Subject: Joint module for our collaborative arms

Hello,

We build small collaborative robot arms and sell them through dealers, who also install and service them. We now buy joints as loose parts and fit them ourselves. We want a complete hollow-shaft joint module, with motor, gearing and drive electronics inside, bolted by its side to one link and carrying the next on its output. We need 1,200 a year.

The module works as an elbow or wrist, in any attitude. It carries 10 kg at 300 mm from the output axis and should reach full speed in 0.3 s. Ratings are 40 N m, 82 N m peak, 180°/s and ±360° of travel. It must hold its load when power fails, and know its angle at power-up without a homing move.

It may be 140 mm long along the output axis, 115 mm wide and 125 mm high from the mounting face, and weigh 3.2 kg. The next joint's supply and bus leads come through the output with their plugs on, so we need 13 mm clear.

Our links are fixed. The next link is centred on a 76 mm h7 spigot and held by eight M3 screws on a 62 mm circle. The link before has a 64 mm pilot and twelve M4 screws on an 86 mm circle.

Supply is 48 V, 5 A continuous and 12 A peak, with CAN. There are two stop channels, and either one alone must remove torque and hold the joint. The arm will be assessed to ISO 10218-1.

The arms stand indoors at 5 to 40 °C, in dust and oil mist. Grease must not reach the workpiece. Operators push the arm by hand, up to 200 N on the module's end. Dealers must be able to change the drive electronics with hand tools, with the joint still in the arm.

We can pay about 1,100 euros a module.

Regards

---

**What 10 kg at 300 mm asks**

Holding the load takes 10 × 9.81 × 0.3 = 29 N m. Reaching 180°/s (3.14 rad/s) in 0.3 s adds 0.9 kg m² × 10.5 rad/s² = 9 N m. The sum, 39 N m, just fits the 40 N m rating. With the output axis vertical, the same 29 N m tilts the output bearing instead.

**A motor around the hole**

The centre must stay open, so a motor can't sit on the axis behind the gearing. Beside it, a servo with a 60 mm frame next to a barrel of about 97 mm makes 157 mm, against limits of 115 and 125 mm. The motor therefore goes round the hole: a frameless one, 70 mm across with a 10 mm stack, giving 0.75 N m. Driving the output directly would take 40 / 0.75 = 53 times its torque.

A strain wave reducer gives the ratio in one short stage. A cup-shaped flexspline closes toward the axis with a bolted boss, just where shaft and leads must pass. A hat-shaped one is clamped at its outer brim and leaves the middle free. Its brim is fixed to the housing and the circular spline drives the output.

**Only one ratio fits**

With the brim fixed, the usual steps near here are 81, 101 and 121. At 65% efficiency, a ratio of 81 gives 0.75 × 81 × 0.65 = 39.5 N m, which is short. A ratio of 121 needs 30 × 121 = 3,630 rpm, and the motor stops at 3,500. At 101 the motor gives 49 N m and 208°/s, so the reducer's 40 N m is the limit. The 82 N m peak asks 82 / (101 × 0.65) = 1.25 N m of the motor, at about 12 A. Rated torque at full speed draws 40 × 3.14 / 0.65 = 193 W before motor losses, from a 240 W supply.

**Packing the length**

From the front come flange, reducer, motor, brake, encoders and boards. The front motor bearing and its seal sit in a hub that reaches 12.5 mm into the hollow of the flexspline. Placed behind the reducer, they would take the module from 126 to 138.5 mm and use nearly all the room.

The leads can't lie in a shaft turning at 3,030 rpm. A stainless 420 tube, screwed to the flange, lines the shaft's 20 mm bore. It is 18.4 mm outside and 15 mm inside. The larger plug is 9.9 × 5.2 mm, or 11.2 mm across corners, so it passes.

**Torque through small screws**

The next link fixes the flange's screw circle, and friction there has to carry the torque. Eight M3 screws of class 12.9 at 4 kN hold 8 × 4,000 × 0.15 × 0.031 = 149 N m at the flange. They pass through flange and circular spline into the bearing's inner ring. The next link's eight screws use the holes between them and add as much again. At the brim, twelve M3 at 3.6 kN hold 272 N m on an 84 mm circle.

One crossed roller bearing on a 70.5 mm pitch circle carries tilt, thrust and radial load, where a pair of ball bearings would need more length. Its capacity for tilt is taken as 187 N m, to be confirmed.

**Shaft, brake and power failure**

Two 30 × 42 × 7 bearings carry the motor shaft. The rear one is held between a shoulder and a snap ring, and takes the wave generator's thrust. A wave spring preloads the front one with 75 N.

A brake at the output would have to hold 29 N m. On the motor shaft, the gearing multiplies it: a slim 1.2 N m unit, 15 mm long, holds 1.2 × 101 = 121 N m. Its springs close it without current.

**Two angles on one board**

The tube carries the output's angle to the rear, so two concentric magnet rings, one for the motor and one for the output, face a single board. One board instead of two serves the price. The output ring is absolute within one turn. The travel covers two, so the count of turns is kept in memory on that board.

**A housing with a slanted seam**

A block of 103 × 97 × 110 mm weighs 3.0 kg, and most of it would become chips. At 1,200 a year and this price, gravity die casting in A356 pays for its die, and machining is left to seats, faces and holes. The axis lies 61 mm above the mounting face: an 11 mm well for pilot and leads, a 5 mm floor and the 45 mm radius of the reducer's bore.

The barrel must reach past the branch below, whose skin ends 48.3 mm behind the branch's axis. A square seam there would bury the encoders and plugs. The seam leans 15.5° instead: the barrel ends at 50 mm below and at 23 mm on top. Both encoder hubs' set screws can then be reached from above before the boards go on, and the power plugs afterwards. The cap is moulded in PC-ABS.

**Round pieces and flat pieces**

Flange, carriers, shaft, tube, clamp ring and encoder hubs are turned from bar, with the seats that must run true cut in one chucking where the shape allows. The flange is 7075, because its screw heads press harder than 6061 safely takes. The shaft is 42CrMo4; its seal's track must be hardened, which isn't in the model yet. The drive plate is milled and the guard plate laser cut. Reducer, motor, brake, bearings and seals are bought.

**Heat and stopping**

The bridge sheds about 4.5 W. A pad leads it into an aluminium plate, and four aluminium pillars lead it on to the rear carrier and the housing. At an estimated 3 K/W that is 14 K. Thermistors in the winding and beside the bridge cut the current back.

One stop channel gates the bridge driver and the brake's upper switch. The other gates the phases and the lower switch. Either one removes torque and closes the brake.

**Leads**

The module's own supply and bus leads are clipped in the well, rise through a 20 mm opening, pass under the brake and plug into the drive board. The next joint's leads come through the tube and a 15 mm grommet, are tied to the guard plate and plug into two free sockets. They twist over their free length of some 230 mm.

**Building and servicing it**

The stator is bonded in from the mouth. Rear carrier, rotor, rear bearing, snap ring and front carrier follow, then wave generator, reducer and flange. Brake and tube come next, then pillars, encoder hubs set to a gauge, plate, boards, guard and cap.

To change the drive board, a dealer takes off the cap and four standoffs, pulls the plugs, cuts the cable tie, and removes the guard and four more standoffs. The encoders stay set.

**Check against the brief**

The model still lacks the independent travel limit, the way to open the brake from outside, the counting of turns without power, the hardened track on the motor shaft, sealant in the reducer's joints and a cap gasket of NBR.

- **Size:** met, at 126 × 100.4 × 111 mm over flange and cap lip, of 140 × 115 × 125.
- **Mass:** estimated at 2.9 kg, against 3.2 allowed. The drawn pieces make 2.8 of the 2.9, and leads, grease and the boards' parts the rest; to be weighed.
- **Torque, speed and payload:** 40 N m and 180°/s are met by calculation, at 49 N m and 208°/s, with 39 N m needed of 40 if the 10 kg includes the next link. The 82 N m peak isn't shown: it takes the full 12 A at an assumed 65% efficiency, so the motor's torque at 12 A and the reducer's losses must be confirmed before release. Reaching full speed in 0.3 s is to be tested, because the motor must speed up its own rotor too. Rated torque at full speed is a short-time duty, because the drive then cuts back on temperature. How long it lasts at 40 °C has to be worked out, and the buyer asked if that is enough.
- **Travel:** met, ±360°, set by software. There is no hard stop, so a fault could overtwist the leads; their life is to be tested. A limit independent of the drive's software must open a stop channel first, and that is missed: how it senses the turns has to be worked out before the design is released.
- **Holding without power:** met, 121 N m against 29. Freeing the joint with the drive dead needs the cap off and a separate 48 V supply. Someone pinned by the arm can't wait for that, so a quick release is missed: how to open the brake from outside without letting the load fall has to be worked out before the design is released.
- **Angle at power-up:** missed if the released joint is turned more than half a turn without power, and met otherwise. How the turns are counted then too has to be worked out before the design is released.
- **Passage:** met, 15 mm against 13.
- **Link interfaces:** met on spigot, pilot and screw circles. The flange's recess for the tube's 33 mm head is 2 mm deep, as the blind threads behind it need the rest. A head 2.5 mm thick would stand 0.5 mm proud and hold a flat link off the flange, so it is 1.5 mm thick and lies 0.5 mm below the face. Two modules can't be bolted directly together; a link or coupling ring must go between.
- **Supply and CAN:** provided for, at 193 / 48 = 4.0 A of 5; motor losses and the next joints' draw have still to be added. Peak current to be tested. Long links need longer leads.
- **Stop channels and ISO 10218-1:** to be tested and assessed. There is no torque sensor, so contact is judged from motor current.
- **Dust, oil mist, temperature and grease:** to be tested. Three lip seals and three O-rings hold the grease, but the reducer's own joints, spline to inner ring and brim to outer ring, have no seal in the model and need sealant. A foam gasket seals the cap; it is EPDM, which swells in oil, and must change to NBR. Bore and branch are closed only by the links.
- **200 N push:** to be tested. A central push puts 50 N on each of four standoff columns; one near the rim loads the nearest more. The stress in the cap's 2.2 mm end wall is still to be calculated.
- **Service in the arm:** met, with hex key, 5.5 mm spanner and side cutters.
- **Price:** not costed; quotes are needed before release, to set against 1,100 euros. The cast housing, moulded cap, shared encoder board and missing torque sensor serve it.

design.py (build123d, millimetres) builds the pieces and their assembly, and ends with product, the parts list, where each made piece names the folder of its shop programs. Its other words: bodies: what moves as one, the first standing still; joins: how the copies of a body hold; joints: a tree, each at 0 in the pose drawn; stops: copies that meet at the end of a range; couples: gears, screws, belts and cables; springs: their two ends; cables: drawn only; order: each copy with the way it comes from, and how far; show: about six seconds of the product at work; stands: false if it is held, hung or bolted down; mounted: what a wall, door or bench holds; part_of: the larger machine; yearly: how many are made in a year; spec: the ratings, loads, sizes and flows of such a product; drives: what moves each axis; tools: tool points with their payload; unit: two parts of one bought reducer or screw. Part 1 of 2:

FILE: design.py
"""Hollow-shaft robot joint module: size 20 strain wave reducer, 101 to 1, 40 N m, 48 V.

The branch stands on z = 0 and the output axis runs along x, with the flange toward -x.
Names that end in _X are stations along that axis. Each round piece is built about its own z axis,
with z = 0 at its front face; angles count from +y toward +z, so that the branch lies at 270.
"""

import functools
import math

from build123d import *


# Shop standards
FIT = 0.02  # clearance of a spigot, off the shaft
PRESS = 0.02  # interference of a press fit: twice the tolerance of a ground or reamed seat
BOND = 0.05  # room for adhesive in a round seat
LEAD_IN = 0.5
EDGE = 0.3
PITCH = {2: 0.4, 2.5: 0.45, 3: 0.5, 4: 0.7}
M3_CLEAR = 3.4
M4_CLEAR = 4.5
DRILL_POINT = 118
CARBIDE_POINT = 140
CORD = 1  # of the O-rings
CORD_ROOM = (1.4, 0.8)  # width and depth of their grooves

# Housing
AXIS_Z = 61
BARREL_D = 97
BRANCH_D = 96.5
CREASE_R = 1.5
MOUTH_X = -52
MOUTH_D = 94
MOUTH_DEPTH = 9
SEAM_X = 36  # where the slanted seam crosses the axis
SEAM_LEAN = 15.5
LIP_LAP = 0.9  # the barrel reaches this far into the cap
SHOULDER_X = -22  # seat of the front carrier and reducer
BULKHEAD_X = 2  # seat of the rear carrier
BULKHEAD_BORE = 68
REAR_BORE = 89
REDUCER_TAP = (12, 14)  # thread and drill depth of the bulkhead's M3 holes
CARRIER_TAP = (7.5, 10)

# Branch face. The link before is centred in the well and screwed to the ribs from below. The screws lie outside
# the 76 mm flange of a joint like this one, so that a spanner reaches them when the link is already on that flange.
BRANCH_PCD = 86
BRANCH_TAP = (8, 10.5)  # M4
WELL_D = 64  # H7
WELL_DEPTH = 11
RIBS = 12
RIB_T = 8
POCKET_RADII = (36.5, 44)
POCKET_DEPTHS = (11, 16, 24, 24, 16, 11)  # on each side, following the barrel
POCKET_R = 2.2
POCKET_FLOOR_R = 1.5
POCKET_DRAFT = 2
OPENING_X = 20  # from the well into the rear room, for the leads with their plugs and for a hose
OPENING_D = 20
OPENING_CHAMFER = 1

# Cap
CAP_X = 64.5
CAP_D = 93.6  # at the rear face
CAP_DRAFT = 1.2
CAP_WALL = 2.2
CAP_EDGE_R = 3
LIP_ROWS = ((0, 100.4), (2.5, 100.2), (4, 99.2), (6, 97.2), (8, 95.6), (10.5, 93.6))  # distance behind the seam, diameter
LIP_BORE = 97.6
LIP_HOLLOW = ((91.6, 0), (88.6, 7))  # keeps the wall even behind the lip: diameter, distance from the ledge
BOSS_D = 10  # screw bosses and their wells
BOSS_WELL = 6.4
BOSS_FLOOR = 2.2
BOSS_DRAFT = 2
BOSS_RIB = 1.3
GASKET_T = 3  # closed-cell EPDM, stuck to the cap's ledge and squeezed by a third; it takes up the 0.3 by which the stack under the cap strays
GASKET_GAP = 2.1
GASKET_D = (89.6, 96.4)

# Output flange and cable tube
FACE_X = -61.5
FLANGE_D = 76
FLANGE_T = 7.5
FLANGE_LIP = 1  # pilot over the circular spline
FLANGE_PCD = 62
FLANGE_HOLES = 16  # every other one holds the flange; the rest are free for the next link
FLANGE_CLOCK = 2
FLANGE_STEP = 360 / FLANGE_HOLES
COUNTERBORE = (6, 3.3)
RADIAL_Z = 3.5
RADIAL_TAP = (5.5, 7.5)
RADIAL_SINK = 3.6
HUB_D = 33
HUB_T = 1.5
HUB_SUNK = 0.5  # below the flange's face, so that a flat link rests on the flange alone
HUB_PLAY = 0.4
HUB_PCD = 26
HUB_SCREWS = 8
HUB_HOLE = 2.2
HUB_SINK = 4  # for an ISO 7046 M2 head
HUB_SCREW_L = 4
HUB_TAP = (3.1, 3.7)  # blind, so that no grease creeps out along the threads
TUBE_BORE = 15
TUBE_PILOT_D = 20
TUBE_PILOT_L = 4.5
TUBE_GROOVE_Z = 3.3
TUBE_D = 18.4
TRACK_D = 18  # hardened and ground under the seal's lip
TRACK_X = 24
TRACK_LEAD = 0.9  # the cone that opens the lip
TUBE_END_D = 17  # bore of a 6803 bearing
TUBE_SEAT_D = TUBE_END_D + PRESS / 2  # k5: more would close this thin bearing's play
TUBE_END_X = 44
TUBE_FLAT = (8.3, 5)  # for the encoder hub's set screw: distance from the axis, length
HUB_X = FACE_X + HUB_SUNK

# Reducer: size 20 hat type with a crossed roller bearing, 200 and 202 teeth
RATIO = 101
REDUCER_D = 90
REDUCER_PCD = 84
REDUCER_SCREWS = 12
REDUCER_HOLE = 3.5
SPLINE_D = 70
SPLINE_T = 7.5
SPLINE_X = FACE_X + FLANGE_T - FLANGE_LIP
INNER_RING_X = SPLINE_X + SPLINE_T
OUTER_RING_X = -46
RING_T = 17
INNER_RING_BORE = 53
INNER_RING_TAP = 7
ROLLER_X = -35.5
ROLLER_PCD = 70.5
ROLLER_D = 4.4
ROLLERS = 46
RING_GAP = 0.5
BRIM_X = OUTER_RING_X + RING_T
BRIM_T = 3
BRIM_BORE = 71
FLEX_X = -54.2
FLEX_BORE = 49.1
FLEX_TIP_D = 51.2
FLEX_WALL = 0.3
FLEX_FACE = 8.2  # width of the teeth
DIAPHRAGM_T = 0.5
WAVE_X = -54
WAVE_T = 7.2
WAVE_LIFT = 0.5  # difference of the oval's half axes
WAVE_BALLS = 23
WAVE_BALL_D = 4.4
WAVE_RACE_T = 1.25
CAM_D = 36.1  # long axis
CAM_WEB_T = 4
CAM_PILOT = 2
CAM_PCD = 25
CAM_SCREWS = 6
CAM_TAP = (5.5, 7)
SPLINE_O_RING = 54
BRIM_O_RING = 74
OUTPUT_SEAL = (SPLINE_D, 78, 5)  # shaft, bore, width

# Frameless motor 70 x 10
STATOR_D = 70
STATOR_X = -16
STACK = 10
STATOR_BORE = 51
END_TURNS = 5
WINDING_D = (53.6, 66)
SLOTS = 18
POLES = 20
AIR_GAP = 0.6
ROTOR_BORE = 40
ROTOR_L = 14
ROTOR_X = STATOR_X - (ROTOR_L - STACK) / 2

# Motor shaft, its bearings and carriers
BEARING = (30, 42, 7)  # thin section 6806-2RZ C3: bore, outside, width
BEARING_BALLS = (22, 3)
BEARING_SEAL = (0.5, 0.4, 0.1)  # thickness, distance from the face, gap to the inner ring
FRONT_BEARING_X = -31
REAR_BEARING_X = 2
WAVE_SPRING = (35, 41.6, 0.5, 2)  # bore, outside, sheet, working height
WAVE_PRESS = 0.2  # it is drawn so far into the bearing; its free height is 3.2
SHAFT_X = -45
SHAFT_END_X = 29.5
SHAFT_BORE = 20
ABUTMENT_D = 33
COLLAR = (44, 2)
ROTOR_SEAT_L = 12
CLAMP_THREAD = (36, 1)
RELIEF = (34.4, 2)
CLAMP_RING = (46, 3)
SPANNER_HOLES = (4, 2.5, 41)  # number, diameter, circle
SNAP_RING = (29.2, 33.8, 1.5, 4)  # SW 30 to DIN 9927, behind the rear bearing; it has no lugs, and turns inside the brake: bore, outside, thickness, gap
SNAP_GROOVE = (1.6, 0.05, 2.1)  # width, the ring's end play, land behind it
TAIL_D = 29.5
FLATS_AF = 27.5
FLATS_X = 19
HUB_SEAT_D = 27  # for the motor encoder
HUB_FLAT = 13  # for its set screw, from the axis
HUB_ROOM = 0.5  # between that hub and its shoulder, for setting the reader's gap
SHAFT_SEAL = (BEARING[0], 37, 4)
TUBE_SEAL = (TRACK_D, 24, 3)
SEAL_ROOM = 0.3
SEAL_GRIP = 0.15
FRONT_CARRIER_X = -38.5
FRONT_HUB_D = 47
FRONT_LIP = (33, 1.2)
REAR_CARRIER_X = 0
REAR_CARRIER_D = 87
REAR_LIP_D = 39
REAR_FACE_X = REAR_BEARING_X + BEARING[2]
CARRIER_PCD = 78
CARRIER_CLOCK = 67.5
PILLAR_CLOCK = 22.5
DOWEL = (3, 8)
DOWEL_ANGLE = 135
DOWEL_DEPTH = 5
DOWEL_SLIP = 3.1
LEAD_NOTCH = (14, 26.5, 4)  # width, distance from the axis, corner radius

# Slim spring-applied brake, 1.2 N m
BRAKE_D = 68
BRAKE_BORE = 38.6
BRAKE_PCD = 62
BRAKE_CLOCK = 30
BRAKE_HOLE = 3.2
BRAKE_SLEEVE = 4.6
MAGNET_T = 9  # with the air gap
BRAKE_GAP = 0.15
COIL = (43, 55, 6.5)
ARMATURE_T = 2
DISC = (55, 2.5)
END_PLATE = (40, 1.5)
# Each spring is 9 long when free, with 4.5 active turns: 10.7 N/mm and 950 MPa as fitted.
# The three press with 80 N, which holds 1.3 N m on two faces at a radius of 23.6 and a friction of 0.35.
BRAKE_SPRING = (4.4, 0.7, 6.5)  # outside, wire, fitted length
ARMATURE_X = REAR_FACE_X + MAGNET_T
DISC_X = ARMATURE_X + ARMATURE_T
BRAKE_END_X = DISC_X + DISC[1] + END_PLATE[1]

# Encoders
MOTOR_HUB_X = 24.5
MOTOR_BOSS_D = 52
MOTOR_SET_Z = 2.7
MOTOR_RING = (50, 65)
OUTPUT_HUB_X = 30
OUTPUT_BOSS = (23, 7.5)  # it ends 0.5 short of the tube's bearing
OUTPUT_SET_Z = 4.8
OUTPUT_RING = (29, 44)
RING_X = 31.5
MAGNET_RING_T = 1.2
RING_PILOT = 0.8
DISH_D = 46
SET_ANGLE = 90

# Rear stack. The bridge's 4.5 W go through pad, drive plate and pillars to the carrier on the bulkhead: 3 K/W in all.
PILLAR = (4, 7, 25, 6, 10)  # thread, across flats, length, stud, depth of the inner thread
STANDOFF = (3, 5.5, 6, 5, 4.5)
STACK_PCD = 76
STACK_CLOCK = 45
BOARD_D = 84
BOARD_T = 1.6
BOARD_HOLE = 3.2
NOTCH_W = 14
NOTCH_R = 3.5
ENCODER_NOTCHES = (39.5, 39.5, 39.5, 33.5)  # from the axis; the lowest lets the supply's plug pass
DRIVE_NOTCHES = (32,) * 4
ENCODER_BOARD_BORE = 25
DRIVE_BOARD_BORE = 20
PLATE_D = 88
PLATE_T = 5.7
FOOT = (8, 3)  # on the pillars
FOOT_ROOM = 10  # in the encoder board
PLATE_COUNTERBORE = (8, 4.2)
HANGER_D = 7  # bosses that carry the encoder board
POST = (7, 0.8)
PARTS_POCKET = (24, 85, 240, 18, 3.2)  # under the drive board's pins and parts: radius, first angle, sweep, width, depth
PLATE_LIP_D = 24
TUBE_BEARING = (TUBE_END_D, 26, 5)
TUBE_BEARING_X = 38
PAD = (13, 26, 1)  # thermal pad under the bridge and its driver, before it is squeezed
PAD_AT = (20.5, 10)
GUARD_T = 1.5
GUARD_W = 64
GUARD_BITE = (43, 22, 8)  # width, distance from the axis, corner radius
GUARD_CORNER = 4
GROMMET = (20, 15, 25, 2)  # hole, bore, flange, flange thickness
TIE_SLOT = (4, 2)  # a cable tie holds the next joint's leads here, before their plugs
TIE_SLOTS = [(-17, side * 3.5) for side in (-1, 1)]
PLATE_X = REAR_FACE_X + PILLAR[2]
ENCODER_BOARD_X = PLATE_X
HANGER_X = ENCODER_BOARD_X + BOARD_T
PLATE_TOP_X = PLATE_X + FOOT[1] + PLATE_T
DRIVE_BOARD_X = PLATE_TOP_X + POST[1]
BOARD_TOP_X = DRIVE_BOARD_X + BOARD_T
GUARD_X = BOARD_TOP_X + STANDOFF[2]
BOSS_X = GUARD_X + GUARD_T + STANDOFF[2]

# Connectors and harness
POWER_SHELL = (4.1, 13.1, 5.2)  # from and to, measured from the pins; height
POWER_PLUG_END = 19.5
POWER_LEG = (1.7, 2.8)  # diameter, length
POWER_LEG_HOLE = 1.9
XT30 = (2, 5, 9.9)  # poles, pitch, width
MR30 = (3, 3.5, 11.5)
PHASES_AT = (0, 17.5, 90)  # x, y and turn on the drive board; these three mouths lie behind the barrel's rim, open to the hand
POWER_IN_AT = (-17.5, 0, 180)
POWER_OUT_AT = (-12.5, 14.6, 180)
GH_PITCH = 1.25
GH_SHELL = (4.25, 4.05)  # depth, height
GH_MATED = 7.3
GH_BACK = 1.5  # from a plug's leads to its flat side
PLUG_GRIP = 0.02
BUS_IN_AT = (14.5, -31, 0)
BUS_OUT_AT = (-14.5, -31, 0)
ENCODER_AT = (33, -14.5, 90)
BRAKE_AT = (33, 14.5, 90)
RELEASE_AT = (12.6, 28.2, 180)
THERMISTOR_AT = (11.4, 35.1, 180)
READER_AT = (35, 0, 90)  # on the encoder board
POWER_WIRE = 1.8
BUS_WIRE = 2.6
ENCODER_WIRE = 2
BRAKE_WIRE = 1.6
THERMISTOR_WIRE = 1
BEND = 3.15  # least radius of a lead, in diameters
WAY_R = 42.5  # the leads run along the wall at this radius
BUNDLE_R = 40  # the supply's three leads run under the brake as a bundle, 4.5 across
BUNDLE_LIFT = 1  # the bus lies so far over its middle, and the pair as far under it
DROP_X = (26, 15)  # it slants through the opening between these stations
CLIP = (4, 10, 1.2)  # nylon P-clip: bore, width, band
CLIP_LEG = (10, 15, 4.4)  # from the leads to its screw and to its end; hole
CLIP_X = -4
SPIRAL = (29, 4.5, 155)  # the free length as it is packed in the well: first radius, pitch, first angle
POWER_END = (1, 12, -55)  # x, y and heading of the plugs that lie there
BUS_END = (15, -10, -150)
POWER_TURNS = 1
BUS_TURNS = 1.3

UP = (Align.CENTER, Align.CENTER, Align.MIN)
DOWN = (Align.CENTER, Align.CENTER, Align.MAX)
OUTWARD = (Align.MIN, Align.CENTER)
AXIS = Plane.YZ.shift_origin((0, 0, AXIS_Z))
LEAN = math.radians(SEAM_LEAN)


def polar(radius, angle):
    return radius * math.cos(math.radians(angle)), radius * math.sin(math.radians(angle))


def bolt_circle(pcd, count, clock=0):
    return [polar(pcd / 2, clock + k * 360 / count) for k in range(count)]


def broken(corners):
    """Corners (diameter, z) or (diameter, z, chamfer) as plain points (diameter, z)."""
    points = []
    for before, corner, after in zip(corners[-1:] + corners[:-1], corners, corners[1:] + corners[:1]):
        if len(corner) == 2:
            points.append(corner)
            continue
        for other in (before, after):
            share = corner[2] / math.hypot((other[0] - corner[0]) / 2, other[1] - corner[1])
            points.append((corner[0] + (other[0] - corner[0]) * share, corner[1] + (other[1] - corner[1]) * share))
    return points


def section(corners):
    """Half section of a turned piece, to revolve about z."""
    return Face(Wire.make_polygon([(d / 2, 0, z) for d, z in broken(corners)]))


def tap_drill(size):
    return size - PITCH[size]


def blind_hole(size, depth, drill, drill_depth, angle=DRILL_POINT):
    """A tapped or reamed hole from z = 0 downward, ending in its drill's point."""
    point = drill / 2 / math.tan(math.radians(angle / 2))
    corners = [(0, 0), (size, 0), (size, -depth), (drill, -depth), (drill, -drill_depth), (0, -drill_depth - point)]
    return Solid.revolve(section(corners), 360, Axis.Z)


def tapped_hole(size, depths, angle=DRILL_POINT):
    return blind_hole(size, depths[0], tap_drill(size), depths[1], angle)


def radial(angle, radius, z):
    """A place on a rim, with its z axis pointing outward."""
    return Rot(0, 0, angle) * Pos(radius, 0, z) * Rot(0, 90, 0)


def on_axis(x, turn=0, at=(0, 0)):
    """A place at station x, with its z axis pointing to the cap."""
    return AXIS.offset(x).location * Pos(*at) * Rot(0, 0, turn)


def facing_front(x, at=(0, 0), turn=0):
    return on_axis(x, turn, at) * Rot(180, 0, 0)


def slanted(z):
    """A plane parallel to the seam, in the cap's coordinates."""
    return Plane((0, 0, z), x_dir=(1, 0, 0), z_dir=(0, math.sin(LEAN), math.cos(LEAN)))


def slanted_rim(z, d):
    """The ellipse in which that plane cuts a cylinder of diameter d."""
    return Face(Wire([Edge.make_ellipse(d / 2, d / 2 / math.cos(LEAN), slanted(z))]))


# ---------------------------------------------------------------- housing and cap


def housing_skin(front, rear, foot=0):
    """The T from station front to the slanted plane through station rear; the branch begins at z = foot."""
    with BuildPart() as skin:
        with BuildSketch(Plane((front, 0, AXIS_Z), x_dir=(0, 0, 1), z_dir=(1, 0, 0))):
            Circle(BARREL_D / 2)
        extrude(amount=CAP_X - front)
        with Locations((0, 0, foot)):
            Cylinder(BRANCH_D / 2, AXIS_Z - foot, align=UP)
        fillet(skin.edges().filter_by(GeomType.BSPLINE), CREASE_R)
        split(bisect_by=Plane(on_axis(rear) * slanted(0).location), keep=Keep.BOTTOM)
    return skin.part


def pocket_outline(z):
    """One cored pocket between two ribs of the branch, at height z."""
    inset = z * math.tan(math.radians(POCKET_DRAFT))
    with BuildSketch() as pocket:
        Circle(POCKET_RADII[1] - inset)
        Circle(POCKET_RADII[0] + inset, mode=Mode.SUBTRACT)
        with Locations((0, RIB_T / 2 + inset)):
            Rectangle(BRANCH_D, BRANCH_D, align=(Align.MIN, Align.MIN), mode=Mode.INTERSECT)
        with Locations(Rot(0, 0, 360 / RIBS) * Pos(0, -RIB_T / 2 - inset)):
            Rectangle(BRANCH_D, BRANCH_D, align=(Align.MIN, Align.MAX), mode=Mode.INTERSECT)
        fillet(pocket.vertices(), POCKET_R)
    return Pos(0, 0, z) * pocket.face()


def branch_pockets(foot=0):
    """All twelve, from z = foot up."""
    pockets = {}
    for depth in set(POCKET_DEPTHS):
        with BuildPart() as pocket:
            loft([pocket_outline(foot), pocket_outline(depth)], ruled=True)
            fillet(pocket.edges().group_by(Axis.Z)[-1], POCKET_FLOOR_R)
        pockets[depth] = pocket.part
    return [Rot(0, 0, k * 360 / RIBS) * pockets[depth] for k, depth in enumerate(POCKET_DEPTHS * 2)]


STATOR_SEAT_D = STATOR_D + 2 * BOND  # hot-cured epoxy, thick enough to follow the housing as it warms
CLIP_SCREW_AT = (CLIP_X, -CLIP_LEG[0])
DOWEL_AT = polar(CARRIER_PCD / 2, DOWEL_ANGLE)
DOWEL_DRILL = (DOWEL[0] - 0.2, DOWEL_DEPTH + 1)


@functools.cache
def make_housing():
    bore = [
        (0, MOUTH_X), (MOUTH_D + 2 * EDGE, MOUTH_X), (MOUTH_D, MOUTH_X + EDGE), (MOUTH_D, MOUTH_X + MOUTH_DEPTH),
        (REDUCER_D, MOUTH_X + MOUTH_DEPTH, LEAD_IN), (REDUCER_D, SHOULDER_X),
        (STATOR_SEAT_D, SHOULDER_X, LEAD_IN), (STATOR_SEAT_D, STATOR_X + STACK), (BULKHEAD_BORE, STATOR_X + STACK),
        (BULKHEAD_BORE, BULKHEAD_X, EDGE), (REAR_BORE, BULKHEAD_X), (REAR_BORE, CAP_X), (0, CAP_X),
    ]
    well = [(0, 0), (WELL_D + 2 * LEAD_IN, 0), (WELL_D, LEAD_IN), (WELL_D, WELL_DEPTH), (0, WELL_DEPTH)]
    skin, pockets = housing_skin(MOUTH_X, SEAM_X + LIP_LAP), branch_pockets()
    with BuildPart() as housing:
        add(skin)
        revolve(on_axis(0) * section(bore), Axis(AXIS.origin, AXIS.z_dir), mode=Mode.SUBTRACT)
        revolve(section(well), Axis.Z, mode=Mode.SUBTRACT)
        add(pockets, mode=Mode.SUBTRACT)
        with Locations(*[facing_front(SHOULDER_X, at) for at in bolt_circle(REDUCER_PCD, REDUCER_SCREWS)]):
            add(tapped_hole(3, REDUCER_TAP), mode=Mode.SUBTRACT)
        with Locations(*[on_axis(BULKHEAD_X, 0, at) for at in bolt_circle(CARRIER_PCD, 4, CARRIER_CLOCK)]):
            add(tapped_hole(3, CARRIER_TAP), mode=Mode.SUBTRACT)
        with Locations(on_axis(BULKHEAD_X, 0, DOWEL_AT)):
            add(blind_hole(DOWEL[0] - PRESS, DOWEL_DRILL[1] - 0.1, *DOWEL_DRILL), mode=Mode.SUBTRACT)
        with Locations(*[Pos(*at) * Rot(180, 0, 0) for at in bolt_circle(BRANCH_PCD, RIBS)], Pos(*CLIP_SCREW_AT, WELL_DEPTH) * Rot(180, 0, 0)):
            add(tapped_hole(4, BRANCH_TAP), mode=Mode.SUBTRACT)
        with Locations((OPENING_X, 0, WELL_DEPTH)):
            Cylinder(OPENING_D / 2, WELL_DEPTH, align=UP, mode=Mode.SUBTRACT)
            Cone(OPENING_D / 2 + OPENING_CHAMFER, OPENING_D / 2, OPENING_CHAMFER, align=UP, mode=Mode.SUBTRACT)
    return housing.part


CAP_L = CAP_X - SEAM_X
LEDGE_Z = LIP_LAP + GASKET_GAP


def cap_cone(wall, front):
    """The cap's body less a wall, from z = front to its rounded rear."""
    d, rear = CAP_D - 2 * wall, CAP_L - wall
    with BuildPart() as cone:
        revolve(section([(0, front), (d + 2 * (CAP_L - front) * math.tan(math.radians(CAP_DRAFT)), front), (d, rear), (0, rear)]), Axis.Z)
        fillet(cone.edges().filter_by(GeomType.CIRCLE).sort_by(Axis.Z)[-1], max(CAP_EDGE_R - wall, CAP_WALL / 2))
    return cone.part


def cap_skin():
    """The outside of the cap, with the wells of its screws; z = 0 is the middle of the seam."""
    body, well_z = cap_cone(0, -CAP_L), BOSS_X - SEAM_X + BOSS_FLOOR
    flare = 2 * (CAP_L - well_z) * math.tan(math.radians(BOSS_DRAFT))
    well = [(0, well_z), (BOSS_WELL, well_z), (BOSS_WELL + flare, CAP_L), (0, CAP_L)]
    with BuildPart() as skin:
        add(body)
        split(bisect_by=slanted(LEDGE_Z / 2), keep=Keep.TOP)
        loft([slanted_rim(*row) for row in LIP_ROWS[:2]])
        loft([slanted_rim(*row) for row in LIP_ROWS[1:]])
        with PolarLocations(STACK_PCD / 2, 4, STACK_CLOCK):
            add(Solid.revolve(section(well), 360, Axis.Z), mode=Mode.SUBTRACT)
    return skin.part


def cap_room():
    """The inside of the cap, with the pins that form its screw holes."""
    cone, boss_z = cap_cone(CAP_WALL, -CAP_L), BOSS_X - SEAM_X
    with BuildPart() as boss:
        with BuildSketch(Plane.XY.offset(boss_z)):
            Circle(BOSS_D / 2)
        extrude(amount=CAP_L - boss_z, taper=-BOSS_DRAFT)
        with BuildSketch(Plane.XY.offset(boss_z + LEAD_IN)):  # rib to the side wall
            Rectangle(BOSS_D, BOSS_RIB, align=OUTWARD)
        extrude(amount=CAP_L - boss_z - LEAD_IN, taper=-BOSS_DRAFT)
    with BuildPart() as room:
        add(cone)
        split(bisect_by=slanted(LEDGE_Z / 2), keep=Keep.TOP)
        loft([slanted_rim(0, LIP_BORE + EDGE), slanted_rim(LEDGE_Z, LIP_BORE)])
        loft([slanted_rim(LEDGE_Z + z, d) for d, z in LIP_HOLLOW])
        with PolarLocations(STACK_PCD / 2, 4, STACK_CLOCK):
            add(boss.part, mode=Mode.SUBTRACT)
            with Locations((0, 0, boss_z)):
                Cone(M3_CLEAR / 2 + 0.1, M3_CLEAR / 2, BOSS_FLOOR, align=UP)
    return room.part


@functools.cache
def make_cap():
    skin, room = cap_skin(), cap_room()
    with BuildPart() as cap:
        add(skin)
        add(room, mode=Mode.SUBTRACT)
    return cap.part


def make_cap_gasket():
    with BuildPart() as gasket:
        with BuildSketch():
            Ellipse(GASKET_D[1] / 2, GASKET_D[1] / 2 / math.cos(LEAN))
            Ellipse(GASKET_D[0] / 2, GASKET_D[0] / 2 / math.cos(LEAN), mode=Mode.SUBTRACT)
        extrude(amount=GASKET_T)
    return gasket.part


# ---------------------------------------------------------------- output

HUB_SEAT_Z = HUB_T + HUB_SUNK
FLANGE_SEAT_Z = FLANGE_T - FLANGE_LIP
HUB_CLOCK = FLANGE_CLOCK + FLANGE_STEP
RADIAL_ANGLES = [FLANGE_CLOCK + (k + 0.5) * FLANGE_STEP for k in range(FLANGE_HOLES)]
TUBE_L = TUBE_END_X - HUB_X
TUBE_STEP_Z = OUTPUT_HUB_X - HUB_X
TUBE_TAIL = [(TRACK_D, TRACK_X - HUB_X), (TRACK_D, TUBE_STEP_Z - TRACK_LEAD), (TUBE_SEAT_D, TUBE_STEP_Z)]
TUBE_FLAT_Z = TUBE_STEP_Z + OUTPUT_SET_Z
TUBE_GROOVE_D = TUBE_PILOT_D - 2 * CORD_ROOM[1]

FLANGE_SECTION = [
    (HUB_D + HUB_PLAY, 0), (FLANGE_D - FIT, 0, LEAD_IN), (FLANGE_D - FIT, FLANGE_T, EDGE),
    (SPLINE_D, FLANGE_T, EDGE), (SPLINE_D, FLANGE_SEAT_Z), (TUBE_PILOT_D, FLANGE_SEAT_Z),
    (TUBE_PILOT_D, HUB_SEAT_Z, LEAD_IN), (HUB_D + HUB_PLAY, HUB_SEAT_Z),
]
TUBE_SECTION = [
    (TUBE_BORE, 0, EDGE), (HUB_D, 0, EDGE), (HUB_D, HUB_T, EDGE), (TUBE_PILOT_D - FIT, HUB_T),
    (TUBE_PILOT_D - FIT, TUBE_GROOVE_Z), (TUBE_GROOVE_D, TUBE_GROOVE_Z),
    (TUBE_GROOVE_D, TUBE_GROOVE_Z + CORD_ROOM[0]), (TUBE_PILOT_D - FIT, TUBE_GROOVE_Z + CORD_ROOM[0]),
    (TUBE_PILOT_D - FIT, HUB_T + TUBE_PILOT_L, LEAD_IN), (TUBE_D, HUB_T + TUBE_PILOT_L),
    (TUBE_D, TRACK_X - HUB_X), *TUBE_TAIL, (TUBE_SEAT_D, TUBE_L, EDGE), (TUBE_BORE, TUBE_L, EDGE),
]


def make_output_flange():
    with BuildPart() as flange:
        revolve(section(FLANGE_SECTION), Axis.Z)
        with PolarLocations(FLANGE_PCD / 2, FLANGE_HOLES, FLANGE_CLOCK):
            Cylinder(COUNTERBORE[0] / 2, COUNTERBORE[1], align=UP, mode=Mode.SUBTRACT)
            Hole(M3_CLEAR / 2)
        with Locations(*[Pos(*at, HUB_SEAT_Z) * Rot(180, 0, 0) for at in bolt_circle(HUB_PCD, HUB_SCREWS, HUB_CLOCK)]):
            add(tapped_hole(2, HUB_TAP, CARBIDE_POINT), mode=Mode.SUBTRACT)
        with Locations(*[radial(angle, FLANGE_D / 2, RADIAL_Z) for angle in RADIAL_ANGLES]):
            add(tapped_hole(3, RADIAL_TAP), mode=Mode.SUBTRACT)
            Cone(0, RADIAL_SINK / 2, RADIAL_SINK / 2, align=DOWN, mode=Mode.SUBTRACT)
    return flange.part


def make_cable_tube():
    with BuildPart() as tube:
        revolve(section(TUBE_SECTION), Axis.Z)
        with PolarLocations(HUB_PCD / 2, HUB_SCREWS, HUB_CLOCK):
            Cone(HUB_SINK / 2, 0, HUB_SINK / 2, align=UP, mode=Mode.SUBTRACT)
            Hole(HUB_HOLE / 2)
        with Locations(radial(SET_ANGLE, TUBE_FLAT[0], TUBE_FLAT_Z)):
            Box(TUBE_FLAT[1], TUBE_D, TUBE_D, align=UP, mode=Mode.SUBTRACT)
    return tube.part


# ---------------------------------------------------------------- reducer, bought as a set

ROLLER_V = ROLLER_D / math.sqrt(2) + 0.02  # half diagonal of the raceways' square


def face_groove(o_ring, z, way):
    """Corners of an O-ring's groove in the face at z, from the inside outward."""
    inner, outer = o_ring + CORD - CORD_ROOM[0], o_ring + CORD + CORD_ROOM[0]
    return [(inner, z), (inner, z + way * CORD_ROOM[1]), (outer, z + way * CORD_ROOM[1]), (outer, z)]


def raceway(d, z):
    """Corners of the V in a ring's face of diameter d, along +z."""
    half = ROLLER_V - RING_GAP / 2
    return [(d, z - half), (ROLLER_PCD + math.copysign(2 * ROLLER_V, d - ROLLER_PCD), z), (d, z + half)]


def make_circular_spline():
    bore = FLEX_TIP_D + 0.1  # the teeth of both splines are drawn as plain bands
    with BuildPart() as spline:
        revolve(section([
            (bore, 0), *face_groove(SPLINE_O_RING, 0, 1), (SPLINE_D - FIT, 0, EDGE), (SPLINE_D - FIT, SPLINE_T, LEAD_IN), (bore, SPLINE_T, LEAD_IN),
        ]), Axis.Z)
        with PolarLocations(FLANGE_PCD / 2, FLANGE_HOLES):
            Hole(REDUCER_HOLE / 2)
    return spline.part


def make_bearing_inner_ring():
    with BuildPart() as ring:
        revolve(section([
            (INNER_RING_BORE, 0), (SPLINE_D, 0, EDGE), *raceway(SPLINE_D, ROLLER_X - INNER_RING_X), (SPLINE_D, RING_T, EDGE), (INNER_RING_BORE, RING_T, 1),
        ]), Axis.Z)
        with PolarLocations(FLANGE_PCD / 2, FLANGE_HOLES):
            Cylinder(3 / 2, INNER_RING_TAP, align=UP, mode=Mode.SUBTRACT)
    return ring.part


def make_bearing_outer_ring():
    bore = ROLLER_PCD + RING_GAP
    with BuildPart() as ring:
        revolve(section([
            (bore, RING_T), (REDUCER_D - FIT, RING_T, EDGE), (REDUCER_D - FIT, 0, EDGE),
            (OUTPUT_SEAL[1], 0), (OUTPUT_SEAL[1], OUTPUT_SEAL[2]), (bore, OUTPUT_SEAL[2]), *raceway(bore, ROLLER_X - OUTER_RING_X),
        ]), Axis.Z)
        with PolarLocations(REDUCER_PCD / 2, REDUCER_SCREWS):
            Hole(REDUCER_HOLE / 2)
    return ring.part


def make_crossed_rollers():
    with BuildPart() as rollers:
        Cylinder(ROLLER_PCD / 2 + RING_GAP / 3, ROLLER_D / 4)  # cage
        Hole(ROLLER_PCD / 2 - RING_GAP / 3)
        with Locations(*[Rot(0, 0, k * 360 / ROLLERS) * Pos(ROLLER_PCD / 2, 0) * Rot(0, 45 * (-1) ** k, 0) for k in range(ROLLERS)]):
            Cylinder(ROLLER_D / 2 - 0.03, ROLLER_D - 0.2)
    return rollers.part


def make_flexspline():
    brim, skin = BRIM_X - FLEX_X, FLEX_BORE + 2 * FLEX_WALL
    front, rear = brim + (BRIM_T - DIAPHRAGM_T) / 2, brim + (BRIM_T + DIAPHRAGM_T) / 2
    with BuildPart() as flexspline:
        revolve(section([
            (FLEX_BORE, 0), (FLEX_TIP_D, 0, EDGE), (FLEX_TIP_D, FLEX_FACE), (skin, FLEX_FACE + 1), (skin, front, 0.8),
            (BRIM_BORE, front), (BRIM_BORE, brim), (REDUCER_D - FIT, brim), (REDUCER_D - FIT, brim + BRIM_T, EDGE),
            *face_groove(BRIM_O_RING, brim + BRIM_T, -1)[::-1], (BRIM_BORE, brim + BRIM_T), (BRIM_BORE, rear), (FLEX_BORE, rear, 1.1),
        ]), Axis.Z)
        with PolarLocations(REDUCER_PCD / 2, REDUCER_SCREWS):
            Hole(REDUCER_HOLE / 2)
    return flexspline.part


def make_wave_cam():
    seat = SHAFT_X - WAVE_X
    with BuildPart() as cam:
        with BuildSketch():
            Ellipse(CAM_D / 2, CAM_D / 2 - WAVE_LIFT)
        extrude(amount=WAVE_T)
        with Locations((0, 0, WAVE_T)):
            Cylinder(CAM_D / 2 + 0.6, seat + CAM_PILOT - WAVE_T, align=UP)
        revolve(section([
            (0, 0), (CAM_PCD + 6, 0), (CAM_PCD + 6, seat - CAM_WEB_T), (SHAFT_BORE, seat - CAM_WEB_T), (SHAFT_BORE, seat),
            (BEARING[0], seat), (BEARING[0], seat + CAM_PILOT), (0, seat + CAM_PILOT),
        ]), Axis.Z, mode=Mode.SUBTRACT)
        with PolarLocations(CAM_PCD / 2, CAM_SCREWS):
            Hole(2.7 / 2)
    return cam.part


def make_wave_bearing():
    inner, outer = CAM_D / 2, FLEX_BORE / 2 - FIT
    middle = (inner + outer) / 2
    with BuildPart() as bearing:
        with BuildSketch():
            for radius, mode in ((outer, Mode.ADD), (outer - WAVE_RACE_T, Mode.SUBTRACT), (inner + WAVE_RACE_T, Mode.ADD), (inner, Mode.SUBTRACT)):
                Ellipse(radius, radius - WAVE_LIFT, mode=mode)
        extrude(amount=WAVE_T)
        with Locations(*[(x * middle, y * (middle - WAVE_LIFT), WAVE_T / 2) for x, y in bolt_circle(2, WAVE_BALLS, 180 / WAVE_BALLS / 2)]):
            Sphere(WAVE_BALL_D / 2)
    return bearing.part


# ---------------------------------------------------------------- motor


def make_motor_stator():
    with BuildPart() as stack:
        revolve(section([(STATOR_BORE, 0), (STATOR_D, 0, 0.2), (STATOR_D, STACK, 0.2), (STATOR_BORE, STACK)]), Axis.Z)
        with PolarLocations(STATOR_BORE / 2, SLOTS):
            Box(2.4, 1.2, STACK, align=UP, mode=Mode.SUBTRACT)  # slot mouths
    return stack.part


def make_stator_windings():
    """Both ends of the winding, on the stack's faces."""
    with BuildPart() as windings:
        revolve(section([(WINDING_D[0], 0), (WINDING_D[1], 0), (WINDING_D[1], -END_TURNS, 1.5), (WINDING_D[0], -END_TURNS, 1.5)]), Axis.Z)
        with Locations((0, 0, -END_TURNS)):
            with PolarLocations(sum(WINDING_D) / 4, SLOTS):
                Box(8, 1, END_TURNS * 1.5, mode=Mode.SUBTRACT)  # between the coils
        mirror(about=Plane.XY.offset(STACK / 2))
    return windings.part


def make_motor_rotor():
    radius = STATOR_BORE / 2 - AIR_GAP
    with BuildPart() as rotor:
        revolve(section([(ROTOR_BORE, 0, EDGE), (2 * radius, 0), (2 * radius, ROTOR_L), (ROTOR_BORE, ROTOR_L, EDGE)]), Axis.Z)
        with PolarLocations(radius, POLES):
            Box(radius - ROTOR_BORE / 2, 0.5, ROTOR_L, align=UP, mode=Mode.SUBTRACT)  # between the magnets
    return rotor.part


# Stations on the motor shaft, from its nose
FRONT_JOURNAL_Z = (FRONT_BEARING_X - SHAFT_X, FRONT_BEARING_X + BEARING[2] - SHAFT_X)
ROTOR_Z = ROTOR_X - SHAFT_X
RELIEF_Z = ROTOR_Z + ROTOR_SEAT_L
THREAD_Z = (RELIEF_Z + RELIEF[1], ROTOR_Z + ROTOR_L + CLAMP_RING[1] + LEAD_IN)
REAR_JOURNAL_Z = (REAR_BEARING_X - SHAFT_X, REAR_FACE_X - SHAFT_X)
SNAP_FLANK_Z = REAR_JOURNAL_Z[1] + SNAP_RING[2] + SNAP_GROOVE[1]
SNAP_GROOVE_Z = (SNAP_FLANK_Z - SNAP_GROOVE[0], SNAP_FLANK_Z)
SNAP_LAND_Z = SNAP_FLANK_Z + SNAP_GROOVE[2]
HUB_SHOULDER_Z = MOTOR_HUB_X - HUB_ROOM - SHAFT_X
SHAFT_L = SHAFT_END_X - SHAFT_X
SEAL_SEAT_Z = SHAFT_L - TUBE_SEAL[2] - SEAL_ROOM
ROTOR_SEAT_D = ROTOR_BORE - BOND
NOSE_D = BEARING[0] - FIT  # pilot of the wave generator, and track of the seal
JOURNAL_D = BEARING[0] + PRESS / 2  # k5: it takes about 0.01 of the C3 play of 0.013 to 0.028; the wave spring keeps both rings on their shoulders
SLIDING_SEAT_D = BEARING[1] + FIT  # G6: the front bearing slides under its wave spring

SHAFT_SECTION = [
    (SHAFT_BORE, 0, EDGE), (NOSE_D, 0, LEAD_IN), (NOSE_D, FRONT_JOURNAL_Z[0] - 1), (JOURNAL_D, FRONT_JOURNAL_Z[0]),
    (JOURNAL_D, FRONT_JOURNAL_Z[1]), (ABUTMENT_D, FRONT_JOURNAL_Z[1]),
    (ABUTMENT_D, ROTOR_Z - COLLAR[1]), (COLLAR[0], ROTOR_Z - COLLAR[1], EDGE), (COLLAR[0], ROTOR_Z, EDGE),
    (ROTOR_SEAT_D, ROTOR_Z), (ROTOR_SEAT_D, RELIEF_Z, LEAD_IN), (RELIEF[0], RELIEF_Z), (RELIEF[0], THREAD_Z[0]),
    (CLAMP_THREAD[0], THREAD_Z[0]), (CLAMP_THREAD[0], THREAD_Z[1], 0.7), (ABUTMENT_D, THREAD_Z[1]), (ABUTMENT_D, REAR_JOURNAL_Z[0]),
    (JOURNAL_D, REAR_JOURNAL_Z[0]), (JOURNAL_D, SNAP_GROOVE_Z[0]), (SNAP_RING[0], SNAP_GROOVE_Z[0]), (SNAP_RING[0], SNAP_FLANK_Z),
    (JOURNAL_D, SNAP_FLANK_Z), (JOURNAL_D, SNAP_LAND_Z), (TAIL_D, SNAP_LAND_Z + 1),
    (TAIL_D, HUB_SHOULDER_Z, EDGE), (HUB_SEAT_D - FIT, HUB_SHOULDER_Z), (HUB_SEAT_D - FIT, SHAFT_L, EDGE),
    (TUBE_SEAL[1], SHAFT_L, EDGE), (TUBE_SEAL[1], SEAL_SEAT_Z), (SHAFT_BORE, SEAL_SEAT_Z),
]
CLAMP_RING_SECTION = [(CLAMP_THREAD[0], 0), (CLAMP_RING[0], 0, EDGE), (*CLAMP_RING, EDGE), (CLAMP_THREAD[0], CLAMP_RING[1])]


def make_motor_shaft():
    with BuildPart() as shaft:
        revolve(section(SHAFT_SECTION), Axis.Z)
        with Locations((0, 0, FLATS_X - SHAFT_X)):  # four flats drive the brake disc
            with PolarLocations(FLATS_AF / 2, 4):
                Box(TAIL_D, TAIL_D, SHAFT_L, align=(Align.MIN, Align.CENTER, Align.MIN), mode=Mode.SUBTRACT)
        with Locations(Rot(0, 0, SET_ANGLE) * Pos(HUB_FLAT, 0, HUB_SHOULDER_Z)):
            Box(TAIL_D, TAIL_D, SHAFT_L, align=(Align.MIN, Align.CENTER, Align.MIN), mode=Mode.SUBTRACT)
        with Locations(*[Pos(*at) * Rot(180, 0, 0) for at in bolt_circle(CAM_PCD, CAM_SCREWS)]):
            add(tapped_hole(2.5, CAM_TAP), mode=Mode.SUBTRACT)
    return shaft.part


def make_clamp_ring():
    with BuildPart() as ring:
        revolve(section(CLAMP_RING_SECTION), Axis.Z)
        with PolarLocations(SPANNER_HOLES[2] / 2, SPANNER_HOLES[0]):
            Hole(SPANNER_HOLES[1] / 2)
    return ring.part


FRONT_FLANGE_Z = (BRIM_X + BRIM_T - FRONT_CARRIER_X, SHOULDER_X - FRONT_CARRIER_X)
SPRING_SEAT_Z = FRONT_BEARING_X - WAVE_SPRING[3] - FRONT_CARRIER_X
REAR_CARRIER_L = REAR_FACE_X - REAR_CARRIER_X
REAR_SPIGOT_L = BULKHEAD_X - REAR_CARRIER_X
REAR_LIP_L = REAR_BEARING_X - REAR_CARRIER_X
CARRIER_DOWEL_DEPTH = DOWEL[1] - DOWEL_DEPTH + LEAD_IN

FRONT_CARRIER_SECTION = [
    (FRONT_LIP[0], 0), (FRONT_HUB_D, 0, 1), (FRONT_HUB_D, FRONT_FLANGE_Z[0]),
    (REDUCER_D - FIT, FRONT_FLANGE_Z[0], EDGE), (REDUCER_D - FIT, FRONT_FLANGE_Z[1], LEAD_IN),
    (SLIDING_SEAT_D, FRONT_FLANGE_Z[1], LEAD_IN), (SLIDING_SEAT_D, SPRING_SEAT_Z),
    (SHAFT_SEAL[1], SPRING_SEAT_Z, EDGE), (SHAFT_SEAL[1], FRONT_LIP[1]), FRONT_LIP,
]
REAR_CARRIER_SECTION = [
    (REAR_LIP_D, 0), (BULKHEAD_BORE - FIT, 0, LEAD_IN), (BULKHEAD_BORE - FIT, REAR_SPIGOT_L),
    (REAR_CARRIER_D, REAR_SPIGOT_L, EDGE), (REAR_CARRIER_D, REAR_CARRIER_L, EDGE),
    (BEARING[1], REAR_CARRIER_L, LEAD_IN), (BEARING[1], REAR_LIP_L), (REAR_LIP_D, REAR_LIP_L),
]


def make_front_carrier():
    with BuildPart() as carrier:
        revolve(section(FRONT_CARRIER_SECTION), Axis.Z)
        with PolarLocations(REDUCER_PCD / 2, REDUCER_SCREWS):
            Hole(M3_CLEAR / 2)
    return carrier.part


def make_rear_carrier():
    with BuildPart() as carrier:
        revolve(section(REAR_CARRIER_SECTION), Axis.Z)
        with BuildSketch():  # way of the motor's leads
            with Locations((0, LEAD_NOTCH[1])):
                RectangleRounded(LEAD_NOTCH[0], REAR_CARRIER_D, LEAD_NOTCH[2], align=(Align.CENTER, Align.MIN))
        extrude(amount=REAR_CARRIER_L, mode=Mode.SUBTRACT)
        with PolarLocations(CARRIER_PCD / 2, 4, CARRIER_CLOCK):
            Hole(M3_CLEAR / 2)
        with PolarLocations(CARRIER_PCD / 2, 4, PILLAR_CLOCK):
            Hole(PILLAR[0] / 2)  # M4
        with PolarLocations(BRAKE_PCD / 2, 3, BRAKE_CLOCK):
            Hole(3 / 2)  # M3
        with Locations((*DOWEL_AT, REAR_SPIGOT_L)):
            Cylinder(DOWEL_SLIP / 2, CARRIER_DOWEL_DEPTH, align=UP, mode=Mode.SUBTRACT)
    return carrier.part


# ---------------------------------------------------------------- brake, bought as a unit

BRAKE_SPRINGS = bolt_circle(BRAKE_PCD, 3, BRAKE_CLOCK + 60)
SPRING_FOOT_X = ARMATURE_X - BRAKE_SPRING[2]


def make_brake_magnet():
    pole = MAGNET_T - BRAKE_GAP
    with BuildPart() as magnet:
        revolve(section([
            (BRAKE_BORE, 0), (BRAKE_D, 0, LEAD_IN), (BRAKE_D, pole), (COIL[1], pole), (COIL[1], pole - COIL[2]),
            (COIL[0], pole - COIL[2]), (COIL[0], pole), (BRAKE_BORE, pole),
        ]), Axis.Z)
        with Locations(*[(*at, SPRING_FOOT_X - REAR_FACE_X) for at in BRAKE_SPRINGS]):
            Cylinder(BRAKE_SPRING[0] / 2 + 0.1, MAGNET_T, align=UP, mode=Mode.SUBTRACT)
        with PolarLocations(BRAKE_PCD / 2, 3, BRAKE_CLOCK):
            Cylinder(BRAKE_SLEEVE / 2, MAGNET_T + ARMATURE_T + DISC[1], align=UP)  # spacer sleeves
            Hole(BRAKE_HOLE / 2)
    return magnet.part


def make_brake_coil():
    with BuildPart() as coil:
        Cylinder(COIL[1] / 2, COIL[2] - EDGE, align=UP)
        Hole(COIL[0] / 2)
    return coil.part


def make_brake_spring():
    with BuildPart() as spring:
        Cylinder(BRAKE_SPRING[0] / 2, BRAKE_SPRING[2], align=UP)
        Hole(BRAKE_SPRING[0] / 2 - BRAKE_SPRING[1])
    return spring.part


def brake_plate(bore, thickness, hole):
    with BuildPart() as plate:
        Cylinder(BRAKE_D / 2, thickness, align=UP)
        Hole(bore / 2)
        with PolarLocations(BRAKE_PCD / 2, 3, BRAKE_CLOCK):
            Hole(hole / 2)
    return plate.part


def make_brake_armature():
    return brake_plate(BRAKE_BORE, ARMATURE_T, BRAKE_SLEEVE + 0.1)


def make_brake_end_plate():
    return brake_plate(*END_PLATE, BRAKE_HOLE)


def make_brake_disc():
    with BuildPart() as disc:
        with BuildSketch():
            Circle(DISC[0] / 2)
            RectangleRounded(FLATS_AF + 0.06, FLATS_AF + 0.06, 6, mode=Mode.SUBTRACT)
        extrude(amount=DISC[1])
    return disc.part


# ---------------------------------------------------------------- encoders and rear stack

MOTOR_RING_Z = RING_X - MOTOR_HUB_X
DISH_Z = SHAFT_END_X - MOTOR_HUB_X
OUTPUT_RING_Z = RING_X - OUTPUT_HUB_X
OUTPUT_HUB_L = OUTPUT_BOSS[1]
# The hub slides over the bearing's seat. The 0.01 by which its screw draws it off centre is mapped against the motor's encoder at the run-in.
OUTPUT_HUB_BORE = TUBE_SEAT_D + FIT

MOTOR_HUB_SECTION = [
    (HUB_SEAT_D, 0, EDGE), (MOTOR_BOSS_D, 0, EDGE), (MOTOR_BOSS_D, DISH_Z), (MOTOR_RING[1], DISH_Z, EDGE), (MOTOR_RING[1], MOTOR_RING_Z),
    (MOTOR_RING[0] - BOND, MOTOR_RING_Z), (MOTOR_RING[0] - BOND, MOTOR_RING_Z + RING_PILOT, EDGE),
    (DISH_D, MOTOR_RING_Z + RING_PILOT), (DISH_D, DISH_Z), (HUB_SEAT_D, DISH_Z),
]
OUTPUT_HUB_SECTION = [
    (OUTPUT_HUB_BORE, 0, 0.2), (OUTPUT_RING[1], 0, EDGE), (OUTPUT_RING[1], OUTPUT_RING_Z), (OUTPUT_RING[0] - BOND, OUTPUT_RING_Z),
    (OUTPUT_RING[0] - BOND, OUTPUT_RING_Z + RING_PILOT, EDGE), (OUTPUT_BOSS[0], OUTPUT_RING_Z + RING_PILOT), (*OUTPUT_BOSS, EDGE),
    (OUTPUT_HUB_BORE, OUTPUT_HUB_L, EDGE),
]


def make_motor_encoder_hub():
    with BuildPart() as hub:
        revolve(section(MOTOR_HUB_SECTION), Axis.Z)
        with Locations(radial(SET_ANGLE, 0, MOTOR_SET_Z)):
            Cylinder(3 / 2, MOTOR_BOSS_D, align=UP, mode=Mode.SUBTRACT)  # M3
    return hub.part


def make_output_encoder_hub():
    with BuildPart() as hub:
        revolve(section(OUTPUT_HUB_SECTION), Axis.Z)
        with Locations(radial(SET_ANGLE, 0, OUTPUT_SET_Z)):
            Cylinder(3 / 2, OUTPUT_BOSS[0], align=UP, mode=Mode.SUBTRACT)  # M3
    return hub.part


def make_magnet_ring(bore, outside):
    with BuildPart() as ring:
        revolve(section([(bore, 0, EDGE), (outside, 0), (outside, MAGNET_RING_T), (bore, MAGNET_RING_T)]), Axis.Z)
    return ring.part


PILLARS = bolt_circle(CARRIER_PCD, 4, PILLAR_CLOCK)
HANGERS = bolt_circle(CARRIER_PCD, 4, CARRIER_CLOCK)
POSTS = bolt_circle(STACK_PCD, 4, STACK_CLOCK)
PLATE_TOP_Z = PLATE_TOP_X - PLATE_X
PLATE_SEAT_Z = TUBE_BEARING_X - PLATE_X
HANGER_Z = HANGER_X - PLATE_X


def notched_disc(diameter, notches):
    """A disc with four notches for leads."""
    with BuildSketch() as disc:
        Circle(diameter / 2)
        with Locations(*[Rot(0, 0, 90 * k) * Pos(notch, 0) for k, notch in enumerate(notches)]):
            RectangleRounded(diameter, NOTCH_W, NOTCH_R, align=OUTWARD, mode=Mode.SUBTRACT)
    return disc.face()


def encoder_outline():
    disc = notched_disc(BOARD_D, ENCODER_NOTCHES)
    with BuildSketch() as outline:
        add(disc)
        with PolarLocations((CARRIER_PCD - FOOT_ROOM) / 2, 4, PILLAR_CLOCK):  # the drive plate's feet reach through
            SlotOverall(BOARD_D, FOOT_ROOM, align=OUTWARD, mode=Mode.SUBTRACT)
    return outline.face()


def drive_outline():
    return notched_disc(BOARD_D, DRIVE_NOTCHES)


def round_board(outline, bore, holes):
    with BuildPart() as board:
        extrude(outline, BOARD_T)
        Hole(bore / 2)
        with Locations(*holes):
            Hole(BOARD_HOLE / 2)
    return board.part


def make_encoder_board():
    return round_board(encoder_outline(), ENCODER_BOARD_BORE, HANGERS)


def make_drive_board():
    blank = round_board(drive_outline(), DRIVE_BOARD_BORE, POSTS)
    with BuildPart() as board:
        add(blank)
        for (x, y, turn), (poles, pitch, _) in ((POWER_IN_AT, XT30), (POWER_OUT_AT, XT30), (PHASES_AT, MR30)):
            with Locations(Pos(x, y) * Rot(0, 0, turn)):
                with GridLocations(1, pitch, 1, poles):
                    Hole(POWER_LEG_HOLE / 2)
    return board.part


def parts_pocket():
    radius, first, sweep, width, _ = PARTS_POCKET
    with BuildSketch() as pocket:
        with BuildLine(mode=Mode.PRIVATE) as middle:
            CenterArc((0, 0), radius, first, sweep)
        SlotArc(middle.edge(), width)
    return pocket.face()

def make_drive_plate():
    outline, pocket = notched_disc(PLATE_D, DRIVE_NOTCHES), parts_pocket()
    with BuildPart() as plate:
        extrude(Pos(0, 0, FOOT[1]) * outline, PLATE_T)
        with Locations(*PILLARS):
            Cylinder(FOOT[0] / 2, FOOT[1], align=UP)
        with Locations(*[(*at, HANGER_Z) for at in HANGERS]):
            Cylinder(HANGER_D / 2, FOOT[1] - HANGER_Z, align=UP)
        with Locations((0, 0, PLATE_TOP_Z)):
            with Locations(*POSTS):
                Cylinder(POST[0] / 2, POST[1], align=UP)
            with Locations(*PILLARS):
                CounterBoreHole(M4_CLEAR / 2, PLATE_COUNTERBORE[0] / 2, PLATE_COUNTERBORE[1])
        extrude(Pos(0, 0, PLATE_TOP_Z) * pocket, PARTS_POCKET[4], (0, 0, -1), mode=Mode.SUBTRACT)
        revolve(section([
            (0, 0), (PLATE_LIP_D, 0), (PLATE_LIP_D, PLATE_SEAT_Z), (TUBE_BEARING[1], PLATE_SEAT_Z),
            (TUBE_BEARING[1], PLATE_TOP_Z - EDGE), (TUBE_BEARING[1] + 2 * EDGE, PLATE_TOP_Z), (0, PLATE_TOP_Z),
        ]), Axis.Z, mode=Mode.SUBTRACT)
        with Locations(*POSTS, *HANGERS):
            Hole(3 / 2)  # M3
    return plate.part


def make_thermal_pad():
    with BuildPart() as pad:
        Box(*PAD, align=UP)
    return pad.part


def guard_outline():
    with BuildSketch() as outline:
        RectangleRounded(GUARD_W, GUARD_W, GUARD_CORNER)
        with PolarLocations(GUARD_BITE[1], 4):  # the plugs stay within reach
            RectangleRounded(GUARD_W, GUARD_BITE[0], GUARD_BITE[2], align=OUTWARD, mode=Mode.SUBTRACT)
        fillet(outline.vertices().filter_by(lambda v: math.isclose(abs(v.X) + abs(v.Y), (GUARD_W + GUARD_BITE[0]) / 2)), 1.5)
    return outline.face()


def make_guard_plate():
    outline = guard_outline()
    with BuildPart() as plate:
        extrude(outline, GUARD_T)
        Hole(GROMMET[0] / 2)
        with Locations(*POSTS):
            Hole(M3_CLEAR / 2)
        with BuildSketch():
            with Locations(*TIE_SLOTS):
                SlotOverall(*TIE_SLOT)
        extrude(amount=GUARD_T, mode=Mode.SUBTRACT)
    return plate.part


# ---------------------------------------------------------------- standard parts


def hex_socket(across_flats, z):
    return Pos(0, 0, z) * Face(Wire.make_polygon([polar(across_flats / math.sqrt(3), 60 * k) for k in range(6)]))


def shank(size, length):
    return [(0, -length), (size, -length, 0.12 * size), (size, 0)]


def make_cap_screw(size, length):
    """ISO 4762."""
    head, key = {2.5: (4.5, 2), 3: (5.5, 2.5), 4: (7, 3)}[size]
    with BuildPart() as screw:
        revolve(section([*shank(size, length), (head, 0), (head, size, size / 10), (0, size)]), Axis.Z)
        extrude(hex_socket(key, size), 0.55 * size, (0, 0, -1), mode=Mode.SUBTRACT)
    return screw.part


def make_button_screw(size, length):
    """ISO 7380."""
    head, height, rim, crown, key = 1.9 * size, 0.55 * size, 0.25, 0.4 * size, {3: 2, 4: 2.5}[size]
    with BuildPart() as screw:
        revolve(section([*shank(size, length), (head, 0), (head, rim), (0, rim)]), Axis.Z)
        with BuildSketch(Plane.XZ):
            with BuildLine():
                RadiusArc((head / 2, rim), (crown, height), -1.1 * size)
                Polyline((crown, height), (0, height), (0, rim), (head / 2, rim))
            make_face()
        revolve(axis=Axis.Z)
        extrude(hex_socket(key, height), height * 2 / 3, (0, 0, -1), mode=Mode.SUBTRACT)
    return screw.part


def make_set_screw(length):
    """ISO 4026, M3."""
    with BuildPart() as screw:
        revolve(section([*shank(3, length), (0, 0)]), Axis.Z)
        extrude(hex_socket(1.5, 0), 0.39 * length, (0, 0, -1), mode=Mode.SUBTRACT)
    return screw.part


def make_hub_screw():
    """ISO 7046 M2, countersunk with a cross recess; z = 0 is where its cone would be HUB_SINK across."""
    head = 3.8
    with BuildPart() as screw:
        revolve(section([(0, -HUB_SCREW_L), (2, -HUB_SCREW_L, 0.24), (2, (2 - HUB_SINK) / 2), (head, (head - HUB_SINK) / 2), (head, 0), (0, 0)]), Axis.Z)
        for plane in (Plane.XZ, Plane.YZ):
            with BuildSketch(plane):
                Polygon((-1, 0), (-0.35, -1.1), (0.35, -1.1), (1, 0), align=None)
            extrude(amount=0.25, both=True, mode=Mode.SUBTRACT)
    return screw.part


def make_dowel():
    with BuildPart() as dowel:
        revolve(section([(0, 0), (DOWEL[0], 0, EDGE), (*DOWEL, EDGE), (0, DOWEL[1])]), Axis.Z)
    return dowel.part


def make_standoff(size, across_flats, length, stud, tapped):
    """Male-female."""
    corner = 1.18 * across_flats
    with BuildPart() as standoff:
        revolve(section([(0, 0), (corner, 0, 0.45), (corner, length, 0.45), (0, length)]), Axis.Z)
        extrude(hex_socket(across_flats, 0), length, (0, 0, 1), mode=Mode.INTERSECT)
        revolve(section([*shank(size, stud), (0, 0)]), Axis.Z)
        with Locations((0, 0, length)):
            Cylinder(size / 2, tapped, align=DOWN, mode=Mode.SUBTRACT)
    return standoff.part


BALL_PCD = (BEARING[0] + BEARING[1]) / 2
BALL_ROOM = (BALL_PCD - BEARING_BALLS[1] * 0.6, BALL_PCD + BEARING_BALLS[1] * 0.6)  # between the rings


def ball_race(bore, outside):
    with BuildPart() as ring:
        revolve(section([(bore, 0, EDGE), (outside, 0, EDGE), (outside, BEARING[2], EDGE), (bore, BEARING[2], EDGE)]), Axis.Z)
        with Locations((0, 0, BEARING[2] / 2)):
            Torus(BALL_PCD / 2, BEARING_BALLS[1] * 0.52, mode=Mode.SUBTRACT)
    return ring.part


def make_shaft_bearing_outer():
    return ball_race(BALL_ROOM[1], BEARING[1])


def make_shaft_bearing_inner():
    return ball_race(BEARING[0], BALL_ROOM[0])


def make_shaft_bearing_balls():
    count, ball = BEARING_BALLS
    with BuildPart() as balls:
        with Locations((0, 0, BEARING[2] / 2 + ball * 0.2)):
            Cylinder(BALL_PCD / 2 + ball * 0.175, ball * 0.8)  # cage
        Hole(BALL_PCD / 2 - ball * 0.175)
        with Locations(*[(*at, BEARING[2] / 2) for at in bolt_circle(BALL_PCD, count)]):
            Sphere(ball / 2)
    return balls.part


def make_shaft_bearing_seal():
    with BuildPart() as seal:
        Cylinder(BALL_ROOM[1] / 2, BEARING_SEAL[0], align=UP)
        Hole(BALL_ROOM[0] / 2 + BEARING_SEAL[2])
    return seal.part
